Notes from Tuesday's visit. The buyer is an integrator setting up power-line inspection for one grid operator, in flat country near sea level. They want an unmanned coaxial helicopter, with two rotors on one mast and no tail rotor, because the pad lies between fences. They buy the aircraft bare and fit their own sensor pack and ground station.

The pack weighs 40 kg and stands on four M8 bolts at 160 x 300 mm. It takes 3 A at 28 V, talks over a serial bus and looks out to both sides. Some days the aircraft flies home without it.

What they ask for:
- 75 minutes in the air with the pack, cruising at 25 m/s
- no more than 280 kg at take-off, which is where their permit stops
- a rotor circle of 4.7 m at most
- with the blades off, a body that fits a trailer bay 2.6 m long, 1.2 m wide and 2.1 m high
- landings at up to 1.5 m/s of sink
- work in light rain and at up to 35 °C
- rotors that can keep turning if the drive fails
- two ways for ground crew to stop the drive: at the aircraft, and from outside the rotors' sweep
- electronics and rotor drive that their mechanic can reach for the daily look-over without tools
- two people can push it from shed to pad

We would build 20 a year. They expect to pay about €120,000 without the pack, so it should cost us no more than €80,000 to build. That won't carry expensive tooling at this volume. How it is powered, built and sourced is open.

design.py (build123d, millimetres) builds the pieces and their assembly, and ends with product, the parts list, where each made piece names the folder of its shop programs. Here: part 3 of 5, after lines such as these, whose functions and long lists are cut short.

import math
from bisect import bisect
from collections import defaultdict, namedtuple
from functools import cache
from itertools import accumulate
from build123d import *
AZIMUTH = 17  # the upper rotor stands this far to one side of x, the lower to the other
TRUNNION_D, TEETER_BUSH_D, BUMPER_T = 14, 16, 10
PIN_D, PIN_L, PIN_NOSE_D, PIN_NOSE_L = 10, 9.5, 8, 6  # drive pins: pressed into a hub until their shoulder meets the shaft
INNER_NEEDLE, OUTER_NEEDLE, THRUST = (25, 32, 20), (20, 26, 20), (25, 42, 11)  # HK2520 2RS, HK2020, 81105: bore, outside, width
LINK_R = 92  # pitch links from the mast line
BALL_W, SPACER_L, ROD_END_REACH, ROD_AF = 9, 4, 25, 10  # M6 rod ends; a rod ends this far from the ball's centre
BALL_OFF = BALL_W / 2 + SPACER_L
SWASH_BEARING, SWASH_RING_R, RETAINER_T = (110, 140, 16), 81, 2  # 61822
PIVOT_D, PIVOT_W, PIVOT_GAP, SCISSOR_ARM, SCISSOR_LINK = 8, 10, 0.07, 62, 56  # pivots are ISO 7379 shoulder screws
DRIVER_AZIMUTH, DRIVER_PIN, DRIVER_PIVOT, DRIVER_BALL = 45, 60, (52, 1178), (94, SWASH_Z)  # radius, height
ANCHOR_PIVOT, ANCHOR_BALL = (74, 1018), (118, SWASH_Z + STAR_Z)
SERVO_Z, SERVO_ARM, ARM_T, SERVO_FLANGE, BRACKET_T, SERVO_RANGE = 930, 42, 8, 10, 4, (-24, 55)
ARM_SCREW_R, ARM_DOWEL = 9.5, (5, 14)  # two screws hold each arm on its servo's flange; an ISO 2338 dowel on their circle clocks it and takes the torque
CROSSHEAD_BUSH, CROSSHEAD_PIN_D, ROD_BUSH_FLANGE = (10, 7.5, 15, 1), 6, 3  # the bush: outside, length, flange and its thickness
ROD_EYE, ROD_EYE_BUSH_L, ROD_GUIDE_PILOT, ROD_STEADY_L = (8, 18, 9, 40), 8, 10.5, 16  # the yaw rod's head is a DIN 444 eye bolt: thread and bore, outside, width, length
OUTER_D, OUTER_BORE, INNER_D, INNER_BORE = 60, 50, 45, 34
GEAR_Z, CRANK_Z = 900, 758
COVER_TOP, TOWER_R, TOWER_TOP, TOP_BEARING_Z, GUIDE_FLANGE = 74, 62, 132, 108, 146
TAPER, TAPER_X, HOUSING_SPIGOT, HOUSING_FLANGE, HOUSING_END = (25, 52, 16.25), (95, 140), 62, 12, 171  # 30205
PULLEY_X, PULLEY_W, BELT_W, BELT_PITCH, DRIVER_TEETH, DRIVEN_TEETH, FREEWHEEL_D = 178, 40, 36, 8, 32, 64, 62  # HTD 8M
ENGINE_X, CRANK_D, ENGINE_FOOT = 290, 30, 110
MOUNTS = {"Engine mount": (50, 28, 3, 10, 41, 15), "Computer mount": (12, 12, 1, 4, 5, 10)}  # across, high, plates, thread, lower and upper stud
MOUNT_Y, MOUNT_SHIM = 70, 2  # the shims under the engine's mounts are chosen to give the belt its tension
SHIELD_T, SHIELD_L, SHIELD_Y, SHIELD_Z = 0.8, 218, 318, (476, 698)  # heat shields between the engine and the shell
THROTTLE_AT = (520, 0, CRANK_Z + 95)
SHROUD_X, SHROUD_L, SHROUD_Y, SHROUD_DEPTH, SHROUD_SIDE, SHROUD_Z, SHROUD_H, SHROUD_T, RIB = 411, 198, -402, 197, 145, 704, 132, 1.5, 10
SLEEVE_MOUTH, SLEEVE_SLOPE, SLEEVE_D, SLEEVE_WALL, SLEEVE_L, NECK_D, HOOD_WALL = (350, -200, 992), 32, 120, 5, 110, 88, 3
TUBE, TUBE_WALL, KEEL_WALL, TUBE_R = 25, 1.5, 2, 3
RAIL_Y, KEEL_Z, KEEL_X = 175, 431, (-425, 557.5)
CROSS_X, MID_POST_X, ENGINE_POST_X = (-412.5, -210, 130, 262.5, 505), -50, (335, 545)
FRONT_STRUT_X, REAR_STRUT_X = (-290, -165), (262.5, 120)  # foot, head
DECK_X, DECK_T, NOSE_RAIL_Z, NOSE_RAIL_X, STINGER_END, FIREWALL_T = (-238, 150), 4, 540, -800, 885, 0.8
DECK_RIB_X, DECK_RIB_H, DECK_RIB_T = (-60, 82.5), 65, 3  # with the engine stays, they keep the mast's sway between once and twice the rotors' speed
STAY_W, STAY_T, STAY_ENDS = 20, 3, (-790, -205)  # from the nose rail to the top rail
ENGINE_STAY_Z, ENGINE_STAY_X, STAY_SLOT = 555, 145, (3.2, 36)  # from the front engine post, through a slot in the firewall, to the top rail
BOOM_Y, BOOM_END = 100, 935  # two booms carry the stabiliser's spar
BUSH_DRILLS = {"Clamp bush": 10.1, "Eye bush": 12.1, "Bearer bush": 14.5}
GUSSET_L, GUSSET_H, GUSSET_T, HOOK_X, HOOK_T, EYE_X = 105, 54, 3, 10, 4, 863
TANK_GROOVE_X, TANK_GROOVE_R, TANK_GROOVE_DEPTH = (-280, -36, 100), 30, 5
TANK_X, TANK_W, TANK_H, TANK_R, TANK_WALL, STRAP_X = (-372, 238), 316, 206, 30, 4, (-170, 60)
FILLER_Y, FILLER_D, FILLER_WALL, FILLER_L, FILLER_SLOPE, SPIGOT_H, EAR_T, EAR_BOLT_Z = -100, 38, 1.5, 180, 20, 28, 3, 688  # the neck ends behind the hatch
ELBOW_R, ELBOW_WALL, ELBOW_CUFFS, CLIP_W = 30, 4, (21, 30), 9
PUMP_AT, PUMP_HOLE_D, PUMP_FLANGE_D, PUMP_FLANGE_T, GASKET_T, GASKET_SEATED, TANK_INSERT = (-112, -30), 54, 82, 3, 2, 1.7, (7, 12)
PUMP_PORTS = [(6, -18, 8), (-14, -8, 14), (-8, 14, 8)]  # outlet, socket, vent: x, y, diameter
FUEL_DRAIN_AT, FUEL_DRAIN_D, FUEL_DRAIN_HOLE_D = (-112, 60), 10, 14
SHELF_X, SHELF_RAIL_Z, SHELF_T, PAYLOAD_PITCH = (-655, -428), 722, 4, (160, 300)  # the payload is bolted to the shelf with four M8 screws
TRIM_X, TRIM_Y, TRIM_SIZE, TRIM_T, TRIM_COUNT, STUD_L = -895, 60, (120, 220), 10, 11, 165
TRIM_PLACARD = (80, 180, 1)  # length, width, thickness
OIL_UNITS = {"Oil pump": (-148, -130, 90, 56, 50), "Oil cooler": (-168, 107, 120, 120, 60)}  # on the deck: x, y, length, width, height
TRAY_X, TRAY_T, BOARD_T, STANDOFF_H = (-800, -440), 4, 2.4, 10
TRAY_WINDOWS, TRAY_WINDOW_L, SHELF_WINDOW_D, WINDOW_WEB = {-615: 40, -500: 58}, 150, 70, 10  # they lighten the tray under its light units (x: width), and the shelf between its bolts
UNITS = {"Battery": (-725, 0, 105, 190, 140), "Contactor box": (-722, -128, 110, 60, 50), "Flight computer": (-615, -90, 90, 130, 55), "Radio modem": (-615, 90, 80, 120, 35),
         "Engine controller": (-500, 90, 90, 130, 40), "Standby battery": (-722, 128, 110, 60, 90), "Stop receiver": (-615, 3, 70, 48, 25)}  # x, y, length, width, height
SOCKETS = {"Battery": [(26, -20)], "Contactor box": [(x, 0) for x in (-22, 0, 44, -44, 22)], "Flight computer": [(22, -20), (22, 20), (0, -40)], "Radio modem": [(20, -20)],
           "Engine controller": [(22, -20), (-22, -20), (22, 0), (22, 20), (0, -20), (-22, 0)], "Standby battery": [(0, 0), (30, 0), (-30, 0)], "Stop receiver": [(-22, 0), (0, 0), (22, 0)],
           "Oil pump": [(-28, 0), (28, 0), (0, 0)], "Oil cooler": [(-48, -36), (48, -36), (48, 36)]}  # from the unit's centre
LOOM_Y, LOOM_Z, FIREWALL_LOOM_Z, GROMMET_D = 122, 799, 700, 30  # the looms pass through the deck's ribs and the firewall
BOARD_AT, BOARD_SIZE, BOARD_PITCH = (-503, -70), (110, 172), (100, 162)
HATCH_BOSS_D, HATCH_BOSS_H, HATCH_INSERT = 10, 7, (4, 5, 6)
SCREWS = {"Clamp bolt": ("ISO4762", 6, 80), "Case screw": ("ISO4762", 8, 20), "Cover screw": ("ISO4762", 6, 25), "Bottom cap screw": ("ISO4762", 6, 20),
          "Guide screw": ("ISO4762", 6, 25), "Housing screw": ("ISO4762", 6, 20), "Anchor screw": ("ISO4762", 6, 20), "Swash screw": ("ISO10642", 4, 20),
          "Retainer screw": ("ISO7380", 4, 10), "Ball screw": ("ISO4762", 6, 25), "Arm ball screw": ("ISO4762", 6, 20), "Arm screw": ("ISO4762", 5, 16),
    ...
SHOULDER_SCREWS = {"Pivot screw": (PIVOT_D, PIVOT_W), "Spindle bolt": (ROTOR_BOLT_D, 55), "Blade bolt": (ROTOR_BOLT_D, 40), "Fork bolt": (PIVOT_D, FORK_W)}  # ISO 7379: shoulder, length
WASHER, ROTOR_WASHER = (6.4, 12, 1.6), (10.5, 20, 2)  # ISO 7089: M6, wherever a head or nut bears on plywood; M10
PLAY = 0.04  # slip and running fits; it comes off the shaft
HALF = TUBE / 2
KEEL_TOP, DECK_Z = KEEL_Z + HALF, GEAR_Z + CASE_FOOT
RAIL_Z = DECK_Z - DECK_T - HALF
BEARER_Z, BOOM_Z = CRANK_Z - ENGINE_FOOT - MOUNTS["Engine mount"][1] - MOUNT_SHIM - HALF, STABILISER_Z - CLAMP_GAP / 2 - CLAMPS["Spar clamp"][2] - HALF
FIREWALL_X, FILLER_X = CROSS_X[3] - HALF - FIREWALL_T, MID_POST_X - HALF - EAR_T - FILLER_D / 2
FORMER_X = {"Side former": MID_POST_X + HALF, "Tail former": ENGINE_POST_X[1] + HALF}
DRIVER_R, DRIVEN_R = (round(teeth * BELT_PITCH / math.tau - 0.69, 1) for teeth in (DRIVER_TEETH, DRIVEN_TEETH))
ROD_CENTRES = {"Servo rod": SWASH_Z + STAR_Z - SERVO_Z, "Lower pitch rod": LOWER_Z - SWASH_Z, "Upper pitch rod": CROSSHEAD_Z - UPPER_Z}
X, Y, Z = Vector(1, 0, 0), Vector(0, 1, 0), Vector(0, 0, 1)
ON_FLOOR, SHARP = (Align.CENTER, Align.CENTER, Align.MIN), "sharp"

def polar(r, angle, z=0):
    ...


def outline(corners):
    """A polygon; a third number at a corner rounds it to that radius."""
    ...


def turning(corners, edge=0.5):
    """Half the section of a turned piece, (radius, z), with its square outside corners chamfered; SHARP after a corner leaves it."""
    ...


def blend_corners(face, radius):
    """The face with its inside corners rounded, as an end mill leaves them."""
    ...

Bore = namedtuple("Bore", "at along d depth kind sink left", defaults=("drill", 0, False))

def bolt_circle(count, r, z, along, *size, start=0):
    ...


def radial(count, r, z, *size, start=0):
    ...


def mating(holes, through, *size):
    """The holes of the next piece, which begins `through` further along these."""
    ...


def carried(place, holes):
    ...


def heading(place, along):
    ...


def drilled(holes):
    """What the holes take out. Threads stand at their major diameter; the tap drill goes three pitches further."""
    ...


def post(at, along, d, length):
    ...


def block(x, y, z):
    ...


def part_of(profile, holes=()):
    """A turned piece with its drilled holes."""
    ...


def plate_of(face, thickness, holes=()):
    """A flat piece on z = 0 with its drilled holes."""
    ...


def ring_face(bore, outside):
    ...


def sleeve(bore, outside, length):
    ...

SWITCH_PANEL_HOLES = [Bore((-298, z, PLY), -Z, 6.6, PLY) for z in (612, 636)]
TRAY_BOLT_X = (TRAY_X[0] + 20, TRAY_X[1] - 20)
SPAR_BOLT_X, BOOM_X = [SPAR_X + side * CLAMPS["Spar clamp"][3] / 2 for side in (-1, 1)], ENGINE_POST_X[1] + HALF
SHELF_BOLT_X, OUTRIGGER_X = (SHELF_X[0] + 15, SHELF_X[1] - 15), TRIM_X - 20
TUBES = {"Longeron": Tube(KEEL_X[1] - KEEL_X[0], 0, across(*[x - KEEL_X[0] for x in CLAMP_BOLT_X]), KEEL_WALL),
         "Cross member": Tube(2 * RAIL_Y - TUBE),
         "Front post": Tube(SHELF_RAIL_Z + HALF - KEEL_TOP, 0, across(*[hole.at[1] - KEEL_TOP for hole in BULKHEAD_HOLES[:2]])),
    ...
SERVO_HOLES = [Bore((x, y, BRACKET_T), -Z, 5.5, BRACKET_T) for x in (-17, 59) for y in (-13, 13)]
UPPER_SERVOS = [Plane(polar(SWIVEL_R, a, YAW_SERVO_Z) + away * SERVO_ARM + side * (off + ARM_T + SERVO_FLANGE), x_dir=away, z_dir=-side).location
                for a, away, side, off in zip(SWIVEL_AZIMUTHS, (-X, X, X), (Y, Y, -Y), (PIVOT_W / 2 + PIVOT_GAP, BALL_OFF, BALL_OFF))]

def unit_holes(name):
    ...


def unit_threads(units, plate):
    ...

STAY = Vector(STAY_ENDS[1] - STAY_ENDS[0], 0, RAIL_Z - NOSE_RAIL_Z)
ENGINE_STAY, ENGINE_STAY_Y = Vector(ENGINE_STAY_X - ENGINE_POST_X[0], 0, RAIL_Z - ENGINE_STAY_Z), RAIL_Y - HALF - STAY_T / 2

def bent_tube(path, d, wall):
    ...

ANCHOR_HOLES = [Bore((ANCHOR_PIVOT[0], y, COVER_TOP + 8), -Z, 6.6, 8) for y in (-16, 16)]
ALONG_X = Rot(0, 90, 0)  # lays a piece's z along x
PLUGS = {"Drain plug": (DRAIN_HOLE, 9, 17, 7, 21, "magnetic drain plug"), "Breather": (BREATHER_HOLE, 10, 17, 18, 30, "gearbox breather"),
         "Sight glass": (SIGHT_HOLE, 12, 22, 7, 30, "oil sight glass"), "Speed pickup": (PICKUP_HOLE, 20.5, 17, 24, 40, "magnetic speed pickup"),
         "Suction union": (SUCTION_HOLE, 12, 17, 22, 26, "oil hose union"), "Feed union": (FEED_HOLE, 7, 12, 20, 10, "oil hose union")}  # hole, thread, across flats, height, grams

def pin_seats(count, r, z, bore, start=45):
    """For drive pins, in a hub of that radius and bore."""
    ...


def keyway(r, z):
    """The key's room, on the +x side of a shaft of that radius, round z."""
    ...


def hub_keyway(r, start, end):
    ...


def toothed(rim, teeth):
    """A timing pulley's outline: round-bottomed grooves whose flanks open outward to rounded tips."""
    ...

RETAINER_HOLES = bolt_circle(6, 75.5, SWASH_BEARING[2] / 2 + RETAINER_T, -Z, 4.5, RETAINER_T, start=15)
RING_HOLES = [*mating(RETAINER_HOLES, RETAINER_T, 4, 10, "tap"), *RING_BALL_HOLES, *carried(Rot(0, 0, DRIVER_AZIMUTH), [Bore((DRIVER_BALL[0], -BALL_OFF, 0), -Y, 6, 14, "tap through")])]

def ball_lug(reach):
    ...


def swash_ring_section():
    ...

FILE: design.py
def make_swash_ring():
    half = [tuple(polar(SWASH_RING_R - 0.2, 65))[:2], (12, LINK_R - BALL_OFF), (-12, LINK_R - BALL_OFF), tuple(polar(SWASH_RING_R - 0.2, 115))[:2]]
    plan = Circle(SWASH_RING_R) + outline(half + [(-x, -y) for x, y in half]) + Rot(0, 0, DRIVER_AZIMUTH) * ball_lug(DRIVER_BALL[0])
    with BuildPart() as ring:
        revolve(swash_ring_section(), axis=Axis.Z)
        extrude(blend_corners(plan.face(), 5.5), SWASH_BEARING[2], both=True, mode=Mode.INTERSECT)
        add(drilled(RING_HOLES), mode=Mode.SUBTRACT)
    return ring.part


def make_bearing_retainer():
    return plate_of(ring_face(SWASH_BEARING[1] - 8, 2 * SWASH_RING_R), RETAINER_T, carried(Pos(0, 0, -SWASH_BEARING[2] / 2), RETAINER_HOLES))


DRIVER_COLLAR_H, DRIVER_COLLAR_R = 18, 40
DRIVER_HOLES = [Bore((DRIVER_PIVOT[0], PIVOT_W / 2, 0), -Y, 6, PIVOT_W, "tap through"), *radial(3, DRIVER_COLLAR_R, 0, 6, 11, "tap through", start=DRIVER_PIN)[1:],
                *pin_seats(1, DRIVER_COLLAR_R, 0, OUTER_D, DRIVER_PIN)]  # the pin sets the cyclic's phase and the collar's height; two set screws take up the play


def make_driver_collar():
    plan = Circle(DRIVER_COLLAR_R) + outline([(0, -PIVOT_W / 2), (DRIVER_PIVOT[0] + 9, -PIVOT_W / 2), (DRIVER_PIVOT[0] + 9, PIVOT_W / 2), (0, PIVOT_W / 2)])
    with BuildPart() as collar:
        extrude(blend_corners(plan.face(), 5.5), DRIVER_COLLAR_H / 2, both=True)
        Cylinder(OUTER_D / 2, DRIVER_COLLAR_H, mode=Mode.SUBTRACT)
        add(drilled(DRIVER_HOLES), mode=Mode.SUBTRACT)
    return collar.part


ANCHOR_POST_HOLES = [*ANCHOR_HOLES, Bore((ANCHOR_PIVOT[0], PIVOT_W / 2, ANCHOR_PIVOT[1] - GEAR_Z), -Y, 6, PIVOT_W, "tap through")]


def make_anchor_post():
    side = [(24, COVER_TOP), (24, COVER_TOP + 8), (PIVOT_W / 2, COVER_TOP + 8, 5.5), (PIVOT_W / 2, ANCHOR_PIVOT[1] - GEAR_Z + 9)]
    with BuildPart() as anchor:
        extrude(Plane.YZ.offset(ANCHOR_PIVOT[0]) * outline(side + [(-y, *rest) for y, *rest in side[::-1]]), 9, both=True)
        add(drilled(ANCHOR_POST_HOLES), mode=Mode.SUBTRACT)
    return anchor.part


SCISSOR_LINK_HOLES = [Bore((0, 0, PIVOT_W), -Z, 6, PIVOT_W, "tap through"), Bore((SCISSOR_LINK - ROD_END_REACH, 0, PIVOT_W / 2), -X, 6, 13, "tap")]


@cache
def make_scissor_link():
    end = SCISSOR_LINK - ROD_END_REACH
    return plate_of(outline([(-8, -7, 6.5), (end, -7), (end, 7), (-8, 7, 6.5)]), PIVOT_W, SCISSOR_LINK_HOLES)


ARM_SCREW_HOLES = [Bore((0, y, ARM_T), -Z, 5.5, ARM_T) for y in (-ARM_SCREW_R, ARM_SCREW_R)]
ARM_DOWEL_HOLE = Bore((ARM_SCREW_R, 0, ARM_T), -Z, ARM_DOWEL[0], ARM_T, "ream")
ARM_HOLES = [*ARM_SCREW_HOLES, ARM_DOWEL_HOLE, Bore((0, 0, ARM_T), -Z, 8, ARM_T, "ream"), Bore((SERVO_ARM, 0, ARM_T), -Z, 6, ARM_T, "tap through")]


@cache
def make_servo_arm():
    return plate_of(outline([(-11, -17, 9), (SERVO_ARM + 8, -7, 6), (SERVO_ARM + 8, 7, 6), (-11, 17, 9)]), ARM_T, ARM_HOLES)


def rod_holes(name):
    """Right-hand at the foot and left-hand at the head: turning the rod sets its length."""
    return [Bore((0, 0, 0), Z, 6, 13, "tap"), Bore((0, 0, ROD_CENTRES[name] - 2 * ROD_END_REACH), -Z, 6, 13, "tap", left=True)]


@cache
def make_control_rod(name):
    return plate_of(RegularPolygon(ROD_AF / 2, 6, major_radius=False), ROD_CENTRES[name] - 2 * ROD_END_REACH, rod_holes(name))


@cache
def make_ball_spacer():
    return part_of([(3.1, 0, SHARP), (4.5, 0), (4.5, SPACER_L), (3.1, SPACER_L, SHARP)])


# ---- Engine bay. A shroud's frame has its origin on the bottom edge of its outer wall, and y inward.
SHROUD_RIBS = [(x, -RIB / 2) for x in (-88, 0, 88)] + [(side * (SHROUD_L + RIB) / 2, 62) for side in (-1, 1)]
SHROUD_HOLES = [Bore((x, 0, CRANK_Z - SHROUD_Z), Y, 6.6, SHROUD_T) for x in (-44, 44)]
FILTER_HOLE = Bore((-SHROUD_L / 2, 24, 70), X, 4.5, SHROUD_T)
FILTER_HOLES = [FILTER_HOLE, FILTER_HOLE._replace(at=(SHROUD_L / 2 - SHROUD_T, *FILTER_HOLE.at[1:]))]  # one box serves both sides
RIB_HOLE = Bore((0, 0, SHROUD_H), -Z, 4, 12, "tap")
HOOD_SPACER, NECK_IN, AIRWAY_D = (5, 8, 17), 8, 74  # bore, outside, length; how far the neck enters the sleeve; its opening
HOOD_HOLES = [Bore((x, y, HOOD_WALL), -Z, 4.5, HOOD_WALL) for x, y in SHROUD_RIBS]
SLEEVE_HOLE = Bore((SLEEVE_D / 2, 0, 70), -X, 6.6, SLEEVE_WALL + 0.2)
SLEEVE_AXIS = heading(Rot(SLEEVE_SLOPE, 0, 0), Y)


@cache
def make_shroud_box():
    side, t = SHROUD_L / 2, SHROUD_T
    half = [(side, 0, 2 * t), (side, SHROUD_SIDE), (side - t, SHROUD_SIDE), (side - t, t, t)]
    return plate_of(outline(half + [(-x, *rest) for x, *rest in half[::-1]]), SHROUD_H, SHROUD_HOLES + FILTER_HOLES)


@cache
def make_shroud_rib():
    return plate_of(Rectangle(RIB, RIB), SHROUD_H, [RIB_HOLE])


NECK = Plane(Vector(SLEEVE_MOUTH) - (SHROUD_X, SHROUD_Y, SHROUD_Z + SHROUD_H) + SLEEVE_AXIS * NECK_IN, x_dir=X, z_dir=SLEEVE_AXIS)
HOOD_MIDDLE, HOOD_BASE = SHROUD_DEPTH / 2 + 4, (SHROUD_L, SHROUD_DEPTH + 8, 8)  # length, width, corner radius
NECK_HOLE = Bore(NECK.origin, -SLEEVE_AXIS, AIRWAY_D, HOOD_WALL + 0.5)


def duct_section(length, width, r, inset):
    return outline([(a * (length / 2 - inset), b * (width / 2 - inset), r - inset) for a, b in ((-1, -1), (1, -1), (1, 1), (-1, 1))])


def hood_duct(inset):
    stations = [(Plane((0, HOOD_MIDDLE, HOOD_WALL - 1), x_dir=X), *HOOD_BASE),
                (Plane((-14, 114 - inset / 6, 66), x_dir=X, z_dir=heading(Rot(-20, 0, 0), Z)), 168, 168, 12),
                (Plane(NECK.origin - SLEEVE_AXIS * 46 + X * 12, x_dir=X, z_dir=heading(Rot(-48, 0, 0), Z)), 112, 104, 26),
                (NECK, NECK_D, NECK_D, NECK_D / 2 - 2)]
    return Solid.make_loft([(plane * duct_section(*size, inset)).outer_wire() for plane, *size in stations])


def hood_flange():
    side = SHROUD_L / 2 + RIB
    return outline([(-side, -RIB, 5), (side, -RIB, 5), (side, SHROUD_DEPTH + 10, 5), (-side, SHROUD_DEPTH + 10, 5)])


@cache
def make_hood(left):
    """Leads the fan's cold air from the sleeve down over a cylinder; z = 0 is the top of the shroud box."""
    slanted = HOOD_WALL + 0.5  # the sections cut the wall at a slant
    with BuildPart() as hood:
        extrude(hood_flange(), HOOD_WALL)
        add(hood_duct(0))
        add([hood_duct(slanted).split(NECK.offset(-HOOD_WALL), Keep.BOTTOM), *drilled([*HOOD_HOLES, NECK_HOLE])], mode=Mode.SUBTRACT)
        loft([Pos(0, HOOD_MIDDLE, z) * duct_section(*HOOD_BASE, inset) for z, inset in ((0, 2), (HOOD_WALL - 1, slanted))], ruled=True, mode=Mode.SUBTRACT)
        if not left:
            mirror(about=Plane.YZ, mode=Mode.REPLACE)
    return hood.part


@cache
def make_air_sleeve():
    return part_of(sleeve(SLEEVE_D - 2 * SLEEVE_WALL, SLEEVE_D, SLEEVE_L), [SLEEVE_HOLE])


@cache
def make_hood_spacer():
    return plate_of(ring_face(*HOOD_SPACER[:2]), HOOD_SPACER[2])


@cache
def make_sleeve_seal():
    """The hood's neck sinks 4 into it."""
    return plate_of(ring_face(AIRWAY_D, SLEEVE_D - 2 * SLEEVE_WALL), 14)


THROTTLE_HOLES = [Bore((0, y, 8), -Z, 6.6, 8) for y in (-34, 34)]
SHROUDS = [Pos(SHROUD_X, SHROUD_Y, SHROUD_Z), Pos(SHROUD_X, -SHROUD_Y, SHROUD_Z) * Rot(0, 0, 180)]
SLEEVES = [Plane((SLEEVE_MOUTH[0], side * -SLEEVE_MOUTH[1], SLEEVE_MOUTH[2]), x_dir=X, z_dir=(0, -side * SLEEVE_AXIS.Y, SLEEVE_AXIS.Z)).location for side in (-1, 1)]
ENGINE = Pos(ENGINE_X, 0, CRANK_Z)
ENGINE_FEET = [Pos(x, y, CRANK_Z - ENGINE_FOOT) for x in ENGINE_POST_X for y in (-MOUNT_Y, MOUNT_Y)]
ENGINE_HOLES = carried(ENGINE.inverse(), [*[Bore(at.position, Z, 10, MOUNTS["Engine mount"][5] + 3, "tap") for at in ENGINE_FEET], *mating(carried(Pos(THROTTLE_AT), THROTTLE_HOLES), 8, 6, 14, "tap"),
                                          *[hole for at in SHROUDS for hole in mating(carried(at, SHROUD_HOLES), SHROUD_T, 6, 13, "tap")],
                                          *[hole for at in SLEEVES for hole in mating(carried(at, [SLEEVE_HOLE]), SLEEVE_WALL, 6, 9, "tap")]])


def make_engine():
    """Flat twin with its fan, starter, generator and silencer, about the front of its crankcase."""
    middle, head = SHROUD_X - ENGINE_X, -SHROUD_Y - SHROUD_T
    elbows = [(ENGINE.inverse() * at * Pos(0, 0, SLEEVE_L + 12)).position for at in SLEEVES]
    with BuildPart() as engine:
        with BuildSketch(Plane.YZ):
            with Locations((0, (95 - ENGINE_FOOT) / 2)):
                RectangleRounded(200, 95 + ENGINE_FOOT, 9)
        extrude(amount=280)
        add([post((280, 0, 0), X, 180, 45), post((170, 118, 80), X, 64, 135)])  # generator and starter
        add(post((middle, -345, 0), Y, 84, 690))
        for side in (-1, 1):
            with BuildSketch(*[Plane.XZ.offset(side * y) for y in range(130, 345, 16)]):  # cooling fins
                with Locations((middle, 0)):
                    RectangleRounded(170, 94, 20)
            extrude(amount=1.5, both=True)
            add([post((middle + x, side * 330, 0), Y * side, 16, head - 330) for x in (-44, 44)])
            add(post((middle, side * 340, 0), Y * side, 24, 45))  # spark plug cap
            add(post((middle + 32, side * 116, 0), -Z, 40, 215))  # exhaust header
        add([post((180, -145, -225), Y, 100, 290), post((155, 60, -225), -Z, 36, 205)])  # silencer, and the tailpipe, which ends under the belly
        add([block((25, 125), (-55, 55), (90, 150)), post((15, 0, 190), X, 150, 135)])  # fan
        add([post((elbows[0].X, 0, 230), Z, 90, elbows[0].Z - 230), post(elbows[0], Y, 92, elbows[1].Y - elbows[0].Y)])
        for at, elbow in zip(SLEEVES, elbows):
            add(post(elbow, -heading(at, Z), SLEEVE_D - 2 * SLEEVE_WALL - 0.2, SLEEVE_L - 6))
            with Locations(elbow):
                Sphere(SLEEVE_D / 2 - SLEEVE_WALL - 1)
        add([post(elbows[0] + (x, 20, 30), heading(Rot(-30, -12, 0), Z), 7, 60) for x in (-22, 0)])  # stubs on the fan's duct
        add([post(elbow, -heading(at, Z), AIRWAY_D, SLEEVE_L) for at, elbow in zip(SLEEVES, elbows)], mode=Mode.SUBTRACT)
        add([post((150, 0, 190), -X, 120, 25), post((THROTTLE_AT[0] - ENGINE_X, 0, 95), -Z, 36, 40), post((155, 60, -430), Z, 32, 40)], mode=Mode.SUBTRACT)
        add([post((0, 0, 0), X, CRANK_D + 0.1, 100), post((39.95, 0, 0), X, 60.2, 20.1), *drilled(ENGINE_HOLES)], mode=Mode.SUBTRACT)
    return engine.part


CLUTCH_X, CRANK_NOSE = 236, PULLEY_X + 0.5


def make_crankshaft():
    """Its z runs aft from the mast line."""
    r, web = CRANK_D / 2, ENGINE_X + 40
    with BuildPart() as crank:
        revolve(turning([(0, CRANK_NOSE), (r, CRANK_NOSE), (r, ENGINE_X - 8), (r + 4, ENGINE_X - 8), (r + 4, ENGINE_X - 2), (r, ENGINE_X - 2), (r, web), (30, web), (30, web + 20), (r, web + 20), (r, web + 55), (0, web + 55)]), axis=Axis.Z)
        add([keyway(r, CLUTCH_X + 23), *drilled([Bore((0, 0, CRANK_NOSE), Z, 10, 30, "tap")])], mode=Mode.SUBTRACT)
    return crank.part


def make_clutch_hub():
    """With three sprung shoes."""
    r, end = CRANK_D / 2, ENGINE_X - 8
    with BuildPart() as hub:
        revolve(turning([(5.5, PULLEY_X - 6), (24, PULLEY_X - 6), (24, PULLEY_X - 3), (20, PULLEY_X - 3), (20, CLUTCH_X), (58, CLUTCH_X), (58, end), (r, end), (r, CRANK_NOSE - 0.5), (5.5, CRANK_NOSE - 0.5)]), axis=Axis.Z)
        add(hub_keyway(r, CLUTCH_X, end), mode=Mode.SUBTRACT)
        add([Rot(0, 0, a) * block((32, 60), (-4, 4), (CLUTCH_X - 1, end + 1)) for a in (60, 180, 300)], mode=Mode.SUBTRACT)
    return hub.part


def make_clutch_drum():
    start, end = PULLEY_X + 1, PULLEY_X + PULLEY_W - 1
    profile = [(20, start - 4), (DRIVER_R + 5, start - 4), (DRIVER_R + 5, start), (DRIVER_R - 5, start), (DRIVER_R - 5, end), (DRIVER_R + 5, end), (DRIVER_R + 5, CLUTCH_X - 6),
               (63, CLUTCH_X - 6), (63, ENGINE_X - 8), (58, ENGINE_X - 8), (58, CLUTCH_X), (20, CLUTCH_X)]
    with BuildPart() as drum:
        revolve(turning(profile), axis=Axis.Z)
        extrude(Pos(0, 0, start) * (toothed(DRIVER_R, DRIVER_TEETH) & ring_face(50, 100)), end - start, dir=Z)
    return drum.part


THROTTLE_Z = 45


def make_throttle_body():
    with BuildPart() as body:
        with BuildSketch():
            SlotOverall(88, 50, rotation=90)
        extrude(amount=8)
        add([post((0, 0, 0), Z, 48, 80), post((0, 0, 80), Z, 54, 55), post((-46, 0, THROTTLE_Z), X, 18, 76), block((26, 62), (-14, 14), (24, 78))])  # bore, filter, spindle boss, servo
        add([post((0, 0, 0), Z, 36, 110), post((-40, 0, THROTTLE_Z), X, 6.06, 85), post((36, 0, THROTTLE_Z), X, 14.1, 6.06), *drilled(THROTTLE_HOLES)], mode=Mode.SUBTRACT)
    return body.part


def make_throttle_valve():
    with BuildPart() as valve:
        add([post((-39, 0, 0), X, 6, 83), post((36.03, 0, 0), X, 14, 6)])
        Cylinder(17.8, 1.2)
    return valve.part


def make_fuel_filter():
    """Its foot lies on z = 0."""
    with BuildPart() as fuel_filter:
        add([post((0, -66, 13), Y, 24, 54), post((0, -74, 13), Y, 7, 66), block((-7, 7), (-40, 7), (0, 3))])
        add(post((0, 0, 0), Z, 4.5, 3), mode=Mode.SUBTRACT)
    return fuel_filter.part


# ---- Fuel and electrics
FILLER_TOP = TANK_H + SPIGOT_H
PUMP_HOLES = bolt_circle(6, (PUMP_HOLE_D + PUMP_FLANGE_D) / 4 + 1, GASKET_SEATED + PUMP_FLANGE_T, -Z, 4.5, PUMP_FLANGE_T)
INSERT_HOLES = mating(carried(Pos(*PUMP_AT, TANK_H), PUMP_HOLES), GASKET_SEATED + PUMP_FLANGE_T, TANK_INSERT[0], TANK_WALL + 1)
TANK_HOLES = [Bore((FILLER_X, FILLER_Y, FILLER_TOP), -Z, FILLER_D - 11, TANK_WALL + 1), Bore((*PUMP_AT, TANK_H), -Z, PUMP_HOLE_D, TANK_WALL + 1), *INSERT_HOLES,
              Bore((*FUEL_DRAIN_AT, 0), Z, FUEL_DRAIN_HOLE_D, TANK_WALL + 1)]


def tank_body(inset):
    with BuildPart() as body:
        add(block((TANK_X[0] + inset, TANK_X[1] - inset), (inset - TANK_W / 2, TANK_W / 2 - inset), (inset, TANK_H - inset)))
        fillet(body.edges(), TANK_R - inset)
        for z in (TANK_GROOVE_DEPTH - TANK_GROOVE_R, TANK_H - TANK_GROOVE_DEPTH + TANK_GROOVE_R):
            add([post((x, -TANK_W, z), Y, 2 * (TANK_GROOVE_R + inset), 2 * TANK_W) for x in TANK_GROOVE_X], mode=Mode.SUBTRACT)
        add(post((FILLER_X, FILLER_Y, TANK_H - 20), Z, FILLER_D - 2 * inset, FILLER_TOP - TANK_H + 20 - inset))
        rims = body.edges().filter_by(GeomType.CIRCLE).filter_by(lambda edge: abs(edge.radius - (FILLER_D / 2 - inset)) < 0.01).sort_by(Axis.Z)
        fillet(rims[0], 6 + inset)
        fillet(body.edges().group_by(Axis.Z)[-1], 5 - inset)
    return body.part


def make_tank():
    with BuildPart() as tank:
        add(tank_body(0))
        add([tank_body(TANK_WALL), *drilled(TANK_HOLES)], mode=Mode.SUBTRACT)
    return tank.part


FILLER_WAY, FILLER_BORE = heading(Rot(-FILLER_SLOPE, 0, 0), -Y), FILLER_D - 2 * FILLER_WALL
ELBOW_SETBACK = ELBOW_R * math.tan(math.radians(45 - FILLER_SLOPE / 2))
SPIGOT = Pos(FILLER_X, FILLER_Y, KEEL_TOP + FILLER_TOP)
FILLER = SPIGOT * Plane(Z * ELBOW_SETBACK + FILLER_WAY * (ELBOW_SETBACK + 4), x_dir=X, z_dir=FILLER_WAY).location
EAR_HOLE = Bore((-RAIL_Y, EAR_BOLT_Z, 0), Z, 6.6, EAR_T)


def make_filler_hose():
    """z = 0 is the top of the tank's spigot."""
    path = FilletPolyline(-Z * ELBOW_CUFFS[0], Z * ELBOW_SETBACK, Z * ELBOW_SETBACK + FILLER_WAY * (ELBOW_SETBACK + ELBOW_CUFFS[1]), radius=ELBOW_R).wire()
    return bent_tube(path, FILLER_D + 2 * ELBOW_WALL, ELBOW_WALL + 0.4)


@cache
def make_hose_clip():
    bore = FILLER_D + 2 * ELBOW_WALL - 0.4
    with BuildPart() as clip:
        extrude(ring_face(bore, bore + 1.6), CLIP_W / 2, both=True)
        add(post((-bore / 2 - 4.4, -10, 0), Y, 8, 20))
    return clip.part


def make_filler_neck():
    return plate_of(ring_face(FILLER_BORE, FILLER_D), FILLER_L)


def make_filler_ear():
    """Welded to the neck and bolted to the mid post, which also earths the neck."""
    return plate_of(Pos(-RAIL_Y, EAR_BOLT_Z + 20) * RectangleRounded(TUBE, 64, 4), EAR_T, [EAR_HOLE])


def make_fuel_cap():
    r = FILLER_BORE / 2
    return part_of([(0, -12), (r - 1, -12), (r - 1, -9), (r - 4, -9), (r - 4, 0), (r + 6, 0), (r + 6, 10), (0, 10)])


def make_fuel_cap_seal():
    return part_of(sleeve(FILLER_BORE - 8, FILLER_BORE + 1.6, 9))


def make_fuel_pump():
    """z = 0 is the top of the tank. Its pot stands on the floor, and stays full while the fuel sloshes; outlet, socket and vent stand on its flange."""
    r, floor, top = PUMP_HOLE_D / 2 - 1, TANK_WALL + 1 - TANK_H, GASKET_SEATED + PUMP_FLANGE_T
    with BuildPart() as pump:
        revolve(turning([(0, floor), (r, floor), (r, floor + 110), (7, floor + 110), (7, -8), (r, -8), (r, GASKET_SEATED), (PUMP_FLANGE_D / 2, GASKET_SEATED), (PUMP_FLANGE_D / 2, top), (0, top)]), axis=Axis.Z)
        add([post((x, y, top), Z, d, 11) for x, y, d in PUMP_PORTS])
        add(drilled(PUMP_HOLES), mode=Mode.SUBTRACT)
    return pump.part


def make_pump_gasket():
    return plate_of(ring_face(PUMP_HOLE_D, PUMP_FLANGE_D), GASKET_T, mating(PUMP_HOLES, PUMP_FLANGE_T + GASKET_SEATED - GASKET_T, 4.5, GASKET_T))


@cache
def make_tank_insert():
    r, length = TANK_INSERT[0] / 2 + 0.04, TANK_INSERT[1]
    return part_of([(0, -length), (r, -length), (r, 0), (2, 0, SHARP), (2, 2 - length), (0, 2 - length)])


def make_fuel_drain():
    """z = 0 is the underside of the tank."""
    return part_of([(0, 9), (FUEL_DRAIN_D / 2, 9), (FUEL_DRAIN_D / 2, -3), (9, -3), (9, -8), (3, -8), (3, -14), (0, -14)])


@cache
def make_tank_strap():
    """Round the tank and both longerons."""
    with BuildPart() as strap:
        with BuildSketch(Plane.YZ):
            for t, mode in ((1.5, Mode.ADD), (0, Mode.SUBTRACT)):
                half = [(RAIL_Y + HALF + t, KEEL_Z - HALF - t, TUBE_R + t), (RAIL_Y + HALF + t, KEEL_TOP + 2, TUBE_R + t), (TANK_W / 2 - 4 + t, KEEL_TOP + TANK_H + t, TANK_R + t)]
                add(outline(half + [(-y, *rest) for y, *rest in half[::-1]]), mode=mode)
        extrude(amount=HALF, both=True)
    return strap.part


def make_unit(name):
    """A bought box with its feet, and its keyed sockets on top."""
    _, _, length, width, height = (UNITS | OIL_UNITS)[name]
    with BuildPart() as unit:
        add(block((-length / 2, length / 2), (12 - width / 2, width / 2 - 12), (0, height)))
        fillet(unit.edges().filter_by(Axis.Z), 6)
        Box(length, width, 3, align=ON_FLOOR)
        add([post((x, y, height), Z, 16, 10) for x, y in SOCKETS[name]])
        add(drilled(unit_holes(name)), mode=Mode.SUBTRACT)
        if name == "Oil cooler":  # the air's way through fan and core
            with GridLocations(12, 0, 6, 1):
                Box(9, width - 40, 2 * height, mode=Mode.SUBTRACT)
    return unit.part


BOARD_HOLES = [Bore((a * BOARD_PITCH[0] / 2, b * BOARD_PITCH[1] / 2, BOARD_T), -Z, 3.2, BOARD_T) for a in (-1, 1) for b in (-1, 1)]
TRAY_BOLT_HOLES = [Bore((x, y, TRAY_T), -Z, 6.6, TRAY_T) for x in TRAY_BOLT_X for y in (-RAIL_Y, RAIL_Y)]
TRAY_TAPPED = [*unit_threads(UNITS, TRAY_T), *mating(carried(Pos(*BOARD_AT, TRAY_T), BOARD_HOLES), BOARD_T, 3, TRAY_T, "tap through")]


def make_tray():
    windows = [Pos(x, side * (TRAY_WINDOW_L + WINDOW_WEB) / 2) * RectangleRounded(width, TRAY_WINDOW_L, 10) for x, width in TRAY_WINDOWS.items() for side in (-1, 1)]
    return plate_of(Pos(sum(TRAY_X) / 2, 0) * RectangleRounded(TRAY_X[1] - TRAY_X[0], 2 * RAIL_Y + 20, 10) - windows, TRAY_T, TRAY_BOLT_HOLES + TRAY_TAPPED)


SHELF_BOLT_HOLES = [Bore((x, y, SHELF_T), -Z, 6.6, SHELF_T) for x in SHELF_BOLT_X for y in (-RAIL_Y, RAIL_Y)]
PAYLOAD_HOLES = [Bore((sum(SHELF_X) / 2 + a * PAYLOAD_PITCH[0] / 2, b * PAYLOAD_PITCH[1] / 2, SHELF_T), -Z, 9, SHELF_T) for a in (-1, 1) for b in (-1, 1)]
PAYLOAD_SOCKET_HOLE = Bore((SHELF_X[0] + 18, -118, SHELF_T), -Z, 16.2, SHELF_T)


def make_payload_shelf():
    pitch = SHELF_WINDOW_D + WINDOW_WEB
    shape = RectangleRounded(SHELF_X[1] - SHELF_X[0], 2 * RAIL_Y + 20, 8) - GridLocations(pitch, pitch, 2, 4) * Circle(SHELF_WINDOW_D / 2)
    return plate_of(Pos(sum(SHELF_X) / 2, 0) * shape, SHELF_T, [*SHELF_BOLT_HOLES, *PAYLOAD_HOLES, PAYLOAD_SOCKET_HOLE])


@cache
def make_trim_weight():
    return plate_of(RectangleRounded(*TRIM_SIZE, 35), TRIM_T, [Bore((0, y, TRIM_T), -Z, 11, TRIM_T) for y in (-TRIM_Y, TRIM_Y)])


def make_trim_placard():
    """Lies on top of the trim weights. It is lifted off to change them, and goes back on the studs even when none is left."""
    *size, t = TRIM_PLACARD
    return plate_of(RectangleRounded(*size, 5), t, [Bore((0, y, t), -Z, 11, t) for y in (-TRIM_Y, TRIM_Y)])


def make_power_board():
    return plate_of(RectangleRounded(*BOARD_SIZE, 3), BOARD_T, BOARD_HOLES)


@cache
def make_standoff():
    with BuildPart() as standoff:
        add(hexagon(5.5, STANDOFF_H, STANDOFF_H))
        add(post((0, 0, 0), -Z, 3, 6))
        add(post((0, 0, STANDOFF_H), -Z, 3, 7), mode=Mode.SUBTRACT)
    return standoff.part


PANEL_T, PANEL_Y, PANEL_FOOT, PANEL_X, PANEL_Z = 3, -322, -286, -165, (602, 690)
SWITCH_HOLE, SOCKET_HOLE = (Bore((x, PANEL_Y, z), Y, d, PANEL_T) for x, z, d in ((-132, 668, 12.2), (-102, 654, 16.2)))
PANEL_FOOT_HOLES = [Bore((FORMER_X["Side former"], hole.at[0], hole.at[1]), -X, 6.6, PANEL_T) for hole in SWITCH_PANEL_HOLES]


def make_switch_panel():
    x, t = FORMER_X["Side former"], PANEL_T
    with BuildPart() as panel:
        plan = outline([(PANEL_X, PANEL_Y), (x, PANEL_Y, 2 * t), (x, PANEL_FOOT), (x - t, PANEL_FOOT), (x - t, PANEL_Y + t, t), (PANEL_X, PANEL_Y + t)])
        extrude(Pos(0, 0, PANEL_Z[0]) * plan, PANEL_Z[1] - PANEL_Z[0])
        add(drilled([SWITCH_HOLE, SOCKET_HOLE, *PANEL_FOOT_HOLES]), mode=Mode.SUBTRACT)
    return panel.part


def make_panel_part(d, front, lever, panel=PANEL_T):
    """A switch or socket; the panel's face is z = 0."""
    return part_of([(0, -26), (d / 2 + 3, -26), (d / 2 + 3, -panel), (d / 2, -panel), (d / 2, 6), (front / 2, 6), (front / 2, lever), (0, lever)])


# ---- Standard parts
HEADS = {"ISO4762": {4: (7, 4), 5: (8.5, 5), 6: (10, 6), 8: (13, 8), 10: (16, 10)}, "ISO7380": {3: (5.7, 1.65), 4: (7.6, 2.2), 6: (10.5, 3.3)},
         "ISO10642": {4: (8.96, -2.48)}, "WOOD": {4: (8, -2)}, "ISO4026": {6: (6, 0)}}  # across, high; sunk heads are negative
NUT_SIZES = {("ISO10511", 4): (7, 3.2, 5), ("ISO10511", 5): (8, 4.7, 6.2), ("ISO10511", 6): (10, 5.2, 7), ("ISO10511", 8): (13, 6.8, 9.2), ("ISO10511", 10): (16, 8.4, 11.4),
             ("ISO4032", 10): (16, 8.4, 8.4), ("ISO4035", 6): (10, 3, 3), ("ISO4035", 8): (13, 4, 4), ("ISO4035", 10): (16, 5, 5), ("ISO4035", 20): (30, 10, 10), ("panel", 12): (15, 3, 3), ("panel", 16): (19, 3, 3)}  # across flats, hexagon, overall

def hexagon(across_flats, top, depth):
    return Solid.extrude(Face(Wire.make_polygon([polar(across_flats / math.sqrt(3), a, top) for a in range(0, 360, 60)])), -Z * depth)


@cache
def make_screw(name):
    standard, d, length = SCREWS[name]
    (head, high), r = HEADS[standard][d], d / 2
    crown = {"ISO4762": [(r, 0), (head / 2, 0), (head / 2, 0.9 * high), (0.45 * head, high)], "ISO4026": [(r, 0)]}.get(standard)
    crown = crown or ([(r, high), (head / 2, 0)] if high < 0 else [(r, 0), (head / 2, 0), (head / 2, 0.2 * high), (0.38 * head, 0.7 * high), (0.24 * head, high)])
    with BuildPart() as screw:
        revolve(turning([(0, -length), (0.8 * r, -length), (r, 0.2 * r - length), *crown, (0, max(high, 0))], 0), axis=Axis.Z)
        add(hexagon(0.8 * d if standard == "ISO4762" else 0.55 * d, max(high, 0), 0.55 * abs(high) or 3), mode=Mode.SUBTRACT)
    return screw.part


@cache
def make_nut(standard, d):
    across_flats, high, overall = NUT_SIZES[standard, d]
    with BuildPart() as nut:
        add(hexagon(across_flats, high, high))
        Cylinder(0.45 * across_flats, overall, align=ON_FLOOR)
        Hole(d / 2)
    return nut.part


SHOULDER_SIZES = {8: (6, 11, 13, 5.5), 12: (10, 16, 18, 9)}  # thread and its length; head and its height


@cache
def make_shoulder_screw(d, length):
    """z = 0 is the end of its shoulder."""
    (size, reach, head, high), r, top = SHOULDER_SIZES[d], (d - PLAY) / 2, length + 0.15
    with BuildPart() as screw:
        revolve(turning([(0, -reach), (size / 2, -reach), (size / 2, 0), (r, 0), (r, top), (head / 2, top), (head / 2, top + high), (0, top + high)], 0.3), axis=Axis.Z)
        add(hexagon(d / 2, top + high, 0.6 * high), mode=Mode.SUBTRACT)
    return screw.part


GREASE_NIPPLE_D = 6  # thread, major diameter
GREASE_NIPPLE_DEEP = 5.5  # length of the thread
GREASE_NIPPLE_AF = 7  # hexagon, across flats
GREASE_NIPPLE_BODY = 3  # height of the hexagon
GREASE_NIPPLE_ANGLE = 0  # the head's lean from the thread's axis
GREASE_NIPPLE_Z = 3  # height at which the head's axis leaves the thread's
GREASE_NIPPLE_OUT = 0  # along the head's axis to its foot
GREASE_NIPPLE_HEAD = 6.5  # diameter of the head's bead, which the coupler grips


def make_grease_nipple_nipple():
    lean = math.radians(GREASE_NIPPLE_ANGLE)
    along = (math.sin(lean), 0, math.cos(lean))
    with BuildPart() as nipple:
        Cylinder(GREASE_NIPPLE_D / 2, GREASE_NIPPLE_DEEP, align=(Align.CENTER, Align.CENTER, Align.MAX))
        chamfer(nipple.edges().group_by(Axis.Z)[0], 0.6)
        with BuildSketch():
            RegularPolygon(GREASE_NIPPLE_AF / 2, 6, major_radius=False, rotation=30)  # a flat faces +x
        extrude(amount=GREASE_NIPPLE_BODY)
        with BuildSketch(Plane(origin=(0, 0, GREASE_NIPPLE_Z), x_dir=(along[2], 0, -along[0]), z_dir=(0, -1, 0))):  # half the head
            f = GREASE_NIPPLE_OUT
            Polygon((0, 0), (3, 0), (3, f), (2.45, f + 1.4), (2.45, f + 2.8), (GREASE_NIPPLE_HEAD / 2, f + 3.8), (GREASE_NIPPLE_HEAD / 2, f + 4.9), (1.6, f + 7.5), (0, f + 7.5), align=None)
        revolve(axis=Axis((0, 0, GREASE_NIPPLE_Z), along))
        with Locations(Plane(origin=(0, 0, GREASE_NIPPLE_Z), x_dir=(along[2], 0, -along[0]), z_dir=along).offset(GREASE_NIPPLE_OUT + 7.5)):
            Cylinder(1, 1, mode=Mode.SUBTRACT)
            with Locations((0, 0, -0.9)):
                Sphere(0.9)  # the ball that closes it
        with Locations((0, 0, -GREASE_NIPPLE_DEEP)):
            Cylinder(1.25, GREASE_NIPPLE_DEEP + GREASE_NIPPLE_Z, align=(Align.CENTER, Align.CENTER, Align.MIN), mode=Mode.SUBTRACT)
    return nipple.part


@cache
def make_ring(bore, outside, width):
    """Needle bearings, shims and washers."""
    return part_of(sleeve(bore, outside, width))


@cache
def make_hatch_insert():
    return part_of([(r, -z) for r, z in sleeve(*HATCH_INSERT)])


def make_circlip(bore, outside, width, gap):
    with BuildPart() as circlip:
        add(plate_of(ring_face(bore, outside), width))
        add(block((-gap / 2, gap / 2), (-outside, 0), (0, width)), mode=Mode.SUBTRACT)
    return circlip.part


@cache
def make_bearing_ring(bore, outside, width, inner):
    """A ball bearing's inner ring carries the row of balls, drawn as a torus."""
    depth, middle = (outside - bore) / 2, (outside + bore) / 4
    ball = min(0.3 * depth, 0.36 * width)
    with BuildPart() as ring:
        revolve(turning(sleeve(bore, bore + 0.6 * depth, width) if inner else sleeve(outside - 0.6 * depth, outside, width)), axis=Axis.Z)
        with Locations((0, 0, width / 2)):
            Torus(middle, ball + 0.02 * (not inner), mode=Mode.ADD if inner else Mode.SUBTRACT)
    return ring.part


@cache
def make_taper_ring(inner):
    """The outer ring's back is z = 0. The inner ring carries the cone of rollers."""
    r, outside, width = TAPER[0] / 2, TAPER[1] / 2, TAPER[2]
    if inner:
        return part_of([(r, 1.25), (15.5, 1.25), (15.5, 2.5), (21.1, 2.5), (23.55, 12.5), (19, 13.6), (19, width), (r, width)])
    return part_of([(20.5, 0), (outside, 0), (outside, 13), (23.7, 13)])


@cache
def make_thrust_washer(shaft):
    """The housing washer carries the cage of rollers, drawn as a ring."""
    r, rim, height, t = THRUST[0] / 2, THRUST[1] / 2, THRUST[2], 3
    if shaft:
        return part_of([(r, height - t), (rim - 0.2, height - t), (rim - 0.2, height), (r, height)])
    return part_of([(r + 0.5, 0), (rim, 0), (rim, t), (rim - 1.5, t), (rim - 1.5, height - t - 0.02), (r + 2, height - t - 0.02), (r + 2, t), (r + 0.5, t)])


def make_seal(bore, outside, width):
    """A lip seal; the oil is toward +z."""
    r, rim = bore / 2, outside / 2
    return part_of([(r + 1.5, 0), (rim, 0), (rim, width), (rim - 2, width), (rim - 2, 2), (r + 3, 2), (r + 3, width - 1), (r + 1, width - 1), (r - 0.2, width - 2.5)])


def make_o_ring(bore, cord):
    with BuildPart() as ring:
        Torus((bore + cord) / 2, cord / 2)
    return ring.part


@cache
def make_teeter_bush():
    r, seat = TRUNNION_D / 2, TEETER_BUSH_D / 2
    return part_of([(r, -11), (seat, -11), (seat, 0), (11, 0), (11, 0.95), (r, 0.95)])


@cache
def make_crosshead_bush():
    r, (outside, length, flange, t) = PIVOT_D / 2, CROSSHEAD_BUSH
    return part_of([(r, t - length), (outside / 2, t - length), (outside / 2, 0), (flange / 2, 0), (flange / 2, t), (r, t)])


def make_rod_eye():
    """The bore runs along x and the shank points down."""
    d, outside, width, length = ROD_EYE
    with BuildPart() as eye:
        Sphere(outside / 2, rotation=(0, 90, 0))
        Box(width, 2 * outside, 2 * outside, mode=Mode.INTERSECT)
        add(post((0, 0, 0), -Z, d, length))
        add(post((-width, 0, 0), X, d, 2 * width), mode=Mode.SUBTRACT)
    return eye.part


@cache
def make_dowel(d, length):
    return part_of([(0, 0), (d / 2, 0), (d / 2, length), (0, length)])


@cache
def make_rod_end():
    """The bore runs along y and the stud points down."""
    with BuildPart() as eye:
        add(post((0, -3.375, 0), Y, 20, 6.75))
        fillet(eye.edges().filter_by(GeomType.CIRCLE), 1)
        revolve(turning([(0, -8), (3.3, -8), (3.3, -11), (3, -14), (3, -35), (2.3, -36), (0, -36)], 0), axis=Axis.Z)
        Sphere(6.38, mode=Mode.SUBTRACT)
    return eye.part


@cache
def make_female_rod_end():
    """ISO 12240-4, series K. The bore runs along y and the shank points down."""
    with BuildPart() as eye:
        add(post((0, -3.375, 0), Y, 18, 6.75))
        fillet(eye.edges().filter_by(GeomType.CIRCLE), 1)
        add([post((0, 0, -30), Z, 10, 22.3), hexagon(11, -25, 5)])
        add(post((0, 0, -30), Z, 6, 12), mode=Mode.SUBTRACT)
        Sphere(6.38, mode=Mode.SUBTRACT)
    return eye.part


@cache
def make_rod_end_ball():
    with BuildPart() as ball:
        Sphere(6.35)
        Box(13, BALL_W, 13, mode=Mode.INTERSECT)
        add(post((0, -BALL_W, 0), Y, 6.04, 2 * BALL_W), mode=Mode.SUBTRACT)
    return ball.part


SERVO_THREADS = mating(SERVO_HOLES, BRACKET_T, 5, 11, "tap")
OUTPUT_THREADS = mating(carried(Pos(0, 0, SERVO_FLANGE), ARM_SCREW_HOLES), ARM_T, 5, 9, "tap through")
OUTPUT_HOLES = OUTPUT_THREADS + mating(carried(Pos(0, 0, SERVO_FLANGE), [ARM_DOWEL_HOLE]), ARM_T, ARM_DOWEL[0], ARM_DOWEL[1] - ARM_T + 1, "ream")


@cache
def make_servo():
    with BuildPart() as servo:
        with BuildSketch():
            with Locations((21, 0)):
                RectangleRounded(90, 38, 5)
        extrude(amount=-78)
        add(post((45, 0, -78), -Z, 16, 10))  # keyed socket
        add([post((0, 0, 0), -Z, 12.06, 22), post((0, 0, -11.97), -Z, 20.1, 6.06), *drilled(SERVO_THREADS)], mode=Mode.SUBTRACT)
    return servo.part


@cache
def make_servo_output():
    pilot = (8 - PLAY) / 2
    return part_of([(0, -21), (6, -21), (6, -18), (10, -18), (10, -12), (6, -12), (6, 1), (14, 1), (14, SERVO_FLANGE), (pilot, SERVO_FLANGE), (pilot, SERVO_FLANGE + 4), (0, SERVO_FLANGE + 4)], OUTPUT_HOLES)


@cache
def make_stud():
    return part_of([(0, -STUD_L), (5, -STUD_L), (5, 0), (0, 0)])


MOUNT_LAYERS = ("foot", "rubber", "head")


@cache
def make_mount(name, layer):
    """Rubber bonded between two plates with studs; z = 0 is its top."""
    d, high, plate, size, below, above = MOUNTS[name]
    r, stud = d / 2, size / 2
    return part_of({"foot": [(0, -high - below), (stud, -high - below), (stud, -high), (r, -high), (r, plate - high), (0, plate - high)],
                    "rubber": [(0, plate - high), (r - 0.5, plate - high), (0.85 * r, -high / 2), (r - 0.5, -plate), (0, -plate)],
                    "head": [(0, -plate), (r, -plate), (r, 0), (stud, 0), (stud, above), (0, above)]}[layer])


@cache
def make_mount_shim():
    return plate_of(RectangleRounded(TUBE, MOUNTS["Engine mount"][0], 4), MOUNT_SHIM, [Bore((0, 0, MOUNT_SHIM), -Z, 11, MOUNT_SHIM)])


def make_plug(name):
    hole, length, across_flats, high, *_ = PLUGS[name]
    with BuildPart() as plug:
        add(hexagon(across_flats, 6, 6))
        add(post((0, 0, high), -Z, hole.d, high + length))
        if name.endswith("union"):
            Hole(0.3 * hole.d)
    return plug.part


@cache
def make_key():
    with BuildPart() as key:
        add(keyway(0, 0))
    return key.part


# ---- Where every copy stands, what it moves with, and how it is brought in and joined
AT, BODIES, JOINS, BENCH, JOINTS, LOOPS, STOPS = defaultdict(list), defaultdict(list, frame=[]), [], [], [], [], []
HERE, FLIP, ALONG_Y = Location(), Rot(180, 0, 0), Rot(-90, 0, 0)
GEARBOX = Pos(0, 0, GEAR_Z)
PINION, CRANK = GEARBOX * ALONG_X, Pos(0, 0, CRANK_Z) * ALONG_X
LOWER, UPPER = Rot(0, 0, -AZIMUTH), Rot(0, 0, AZIMUTH)
SIDES = {"left": -1, "right": 1}


def xyz(point):
    return [round(value, 4) for value in point]


def facing(at, way, x_dir=None):
    return Plane(at, x_dir=x_dir, z_dir=way).location


def last(name):
    """The newest copy of a piece."""
    return f"{name}-{len(AT[name])}" if name in AT else name


def fit(name, body, place, **joins):
    AT[name].append(place)
    BODIES[body].append(last(name))
    for kind, others in joins.items():
        JOINS.extend([last(name), last(other), kind] for other in ([others] if isinstance(others, str) else others))
    return last(name)


def put(copies, way, travel):
    return {"put": copies, "from": xyz(way), "travel": travel}


def bring(name, body, place, way=Z, travel=60, **joins):
    """One copy and its step; `way` is the side it comes from, in the piece's own frame."""
    return put([fit(name, body, place, **joins)], heading(place, way), travel)


def led(name, body, place, *moves):
    """One copy that comes round a corner; the moves count from its place outward."""
    return {"put": [fit(name, body, place)], "path": [xyz(move) for move in moves]}


def onward(steps, *moves):
    """The same steps, with more moves further out."""
    return [{"put": step["put"], "path": [xyz(move) for move in (Vector(*step["from"]) * step["travel"], *moves)]} for step in steps]


def laid(name, body, place, how, **joins):
    return {"put": [fit(name, body, place, **joins)], "in_place": how}


def bench(steps, way, travel, *then):
    """What these steps build aside is brought in as one; `then` are more moves, further out."""
    name = f"{steps[0]['put'][0].lstrip('@').lower()} group"
    BENCH.append({"group": name, "steps": steps})
    return {"put": ["@" + name], "path": [xyz(move) for move in (way * travel, *then)]} if then else put(["@" + name], way, travel)


def screws(name, body, holes):
    return [bring(name, body, facing(hole.at, -hole.along), Z, SCREWS[name][2] + 2) for hole in holes]


def bolts(name, nut, body, holes, grip):
    return screws(name, body, holes) + [bring(nut, body, facing(Vector(hole.at) + hole.along * grip, hole.along), Z, 20) for hole in holes]


def plywood_bolts(name, holes, grip):
    seats = mating(holes, -WASHER[2], 0, 0)
    return [bring("Washer", "frame", facing(seat.at, seat.along), -Z, 20) for seat in seats] + bolts(name, "Panel nut", "frame", seats, WASHER[2] + grip)


def drive_pins(body, seats, hub):
    return [bring("Drive pin", body, facing(seat.at + seat.along * (seat.depth - 1), -seat.along), Z, seat.depth + PIN_NOSE_L, press=hub) for seat in seats]


def rotor_bolts(name, body, holes, grip):
    """The shoulder fills both shear planes, and ends just short of the washer."""
    length, steps = SHOULDER_SCREWS[name][1] + 0.15, []
    for hole in holes:
        seat = facing(hole.at + hole.along * grip, hole.along)
        steps += [bring(name, body, facing(hole.at + hole.along * length, -hole.along), Z, length + 20), bring("Rotor washer", body, seat, Z, 20),
                  led("Rotor nut", body, seat * Pos(0, 0, ROTOR_WASHER[2]), hole.along * 15, -Z * 40)]
    return steps


def mount(name, place, way):
    return put([fit(f"{name} {layer}", "frame", place) for layer in MOUNT_LAYERS], way, 20)


def screwed_unit(name, place):
    return [bring(name, "frame", place), *screws("Unit screw", "frame", carried(place, unit_holes(name)))]


def bearing(name, place, inner, outer, way, travel, **joins):
    return put([fit(f"{name} outer ring", outer, place, **joins), fit(f"{name} inner ring", inner, place)], heading(place, way), travel)


def joint(name, kind, on, at, axis, **words):
    """Each body is named after the joint that moves it."""
    JOINTS.append({"name": name, "type": kind, "on": on, "moves": name, "at": xyz(at), "axis": xyz(axis), **words})
    return name


ENGINE_POSTS = dict(zip(("Front engine post", "Engine post"), ENGINE_POST_X))
FIREWALL, DECK_RIBS = Plane.YZ.offset(FIREWALL_X).location, [Plane.YZ.offset(x - DECK_RIB_T / 2).location for x in DECK_RIB_X]


def build_frame():
    """TIG-welded in a jig."""
    steps = [bring("Longeron", "frame", Pos(KEEL_X[0], -RAIL_Y, KEEL_Z) * ALONG_X)]
    steps += [bring("Cross member", "frame", Pos(x, HALF - RAIL_Y, KEEL_Z) * ALONG_Y, -Y, weld="Longeron") for x in CROSS_X]
    crosses = [step["put"][0] for step in steps[1:]]
    steps += [bring("Longeron", "frame", Pos(KEEL_X[0], RAIL_Y, KEEL_Z) * ALONG_X, Y, weld=crosses),
              bring("Stinger", "frame", Pos(CROSS_X[-1] - HALF, 0, KEEL_Z - TUBE) * ALONG_X, X, weld=crosses[-1]),
              bring("Firewall", "frame", FIREWALL, -Z, weld=crosses[3])]
    for k, y in enumerate((-RAIL_Y, RAIL_Y), 1):
        keel = f"Longeron-{k}"
        steps += [bring("Front post", "frame", Pos(CROSS_X[0], y, KEEL_TOP), weld=keel),
                  bring("Nose rail", "frame", Pos(NOSE_RAIL_X, y, NOSE_RAIL_Z) * ALONG_X, -Z, weld="Front post"),
                  *[bring(name, "frame", Pos(x, y, KEEL_TOP), weld=keel) for name, x in ENGINE_POSTS.items()],
                  *[bring(name, "frame", Pos(x, y, KEEL_TOP) * Rot(0, TUBES[name].mitre, 0), weld=keel)
                    for name, x in (("Front strut", FRONT_STRUT_X[0]), ("Mid post", MID_POST_X), ("Rear strut", REAR_STRUT_X[0]))],
                  bring("Top rail", "frame", Pos(DECK_X[0], y, RAIL_Z) * ALONG_X, -X, weld=("Front strut", "Mid post", "Rear strut", "Firewall")),
                  bring("Shelf rail", "frame", Pos(SHELF_X[0], y, SHELF_RAIL_Z) * ALONG_X, -Z, weld="Front post"),
                  bring("Stay", "frame", facing((STAY_ENDS[0], y + math.copysign(HALF + STAY_T / 2, y), NOSE_RAIL_Z), STAY, Y * y), X, weld=("Nose rail", "Front post", "Top rail")),
                  bring("Engine stay", "frame", facing((ENGINE_POST_X[0], math.copysign(ENGINE_STAY_Y, y), ENGINE_STAY_Z), ENGINE_STAY, Y), Z, 350, weld=("Front engine post", "Firewall", "Top rail"))]
    steps += [bring("Cross member", "frame", Pos(NOSE_RAIL_X + HALF, HALF - RAIL_Y, NOSE_RAIL_Z) * ALONG_Y, -Y, weld=("Nose rail-1", "Nose rail-2")),
              *[bring("Outrigger", "frame", Pos(OUTRIGGER_X, y, NOSE_RAIL_Z) * ALONG_X, -Z, weld="Cross member") for y in (-TRIM_Y, TRIM_Y)],
              bring("Cross member", "frame", Pos(ENGINE_POST_X[1], HALF - RAIL_Y, BOOM_Z) * ALONG_Y, X, weld=("Engine post-1", "Engine post-2")),
              *[bring("Tail boom", "frame", Pos(BOOM_X, y, BOOM_Z) * ALONG_X, weld="Cross member") for y in (-BOOM_Y, BOOM_Y)]]
    steps += [bring("Engine bearer", "frame", facing((x, -RAIL_Y - HALF, BEARER_Z), Y, Z), X, weld=(f"{name}-1", f"{name}-2")) for name, x in ENGINE_POSTS.items()]
    bushes = {d: name for name, d in BUSH_DRILLS.items()}
    for name, tube in TUBES.items():
        for k, at in enumerate(AT[name], 1):
            steps += [bring(bushes[hole.d], "frame", facing(hole.at, hole.along), -Z, 30, weld=f"{name}-{k}") for hole in carried(at, tube.holes)]
    deck = [bring("Deck", "frame", Pos(0, 0, DECK_Z - DECK_T), weld=("Top rail-1", "Top rail-2")),
            *[bring("Deck rib", "frame", at, -Y, weld=("Deck", "Top rail-1", "Top rail-2")) for at in DECK_RIBS],
            bring("Yaw bracket", "frame", UPPER_SERVOS[0], Y, weld=("Deck", "Deck rib-1")),
            *[bring("Cyclic bracket", "frame", at * side, Y, weld=("Deck", "Deck rib-2")) for at, side in zip(UPPER_SERVOS[1:], (Pos(0, 0, BRACKET_T) * FLIP, HERE))]]
    shields = [bring("Rear shield", "frame", Plane.YZ.offset(ENGINE_POST_X[1] - HALF - SHIELD_T).location, Y, 200, weld=("Cross member", "Engine bearer"))]
    for k, side in enumerate(SIDES.values(), 1):
        knee = facing((ENGINE_POST_X[0] - HALF + SHIELD_L / 2, side * (RAIL_Y + HALF), BEARER_Z + HALF), Y * side - Z, Y * side + Z)
        shields.append(bring("Side shield", "frame", knee, X + Z, weld=[f"{name}-{k}" for name in ENGINE_POSTS]))
    eye = Pos(EYE_X, 0, KEEL_Z - TUBE - HALF)
    grommets = [laid("Rib grommet", "frame", at * Pos(y, LOOM_Z), "opened") for at in DECK_RIBS for y in (-LOOM_Y, LOOM_Y)]
    grommets += [bring("Firewall grommet", "frame", FIREWALL * Pos(y, z), -Z, 20, snap="Firewall") for y in (-LOOM_Y, LOOM_Y) for z in (LOOM_Z, FIREWALL_LOOM_Z)]
    return [*steps, bench(deck, Z, 200), *shields, *grommets, bring("Tie-down eye", "frame", eye, -Z), bring("Eye nut", "frame", eye * Pos(0, 0, TUBE))]
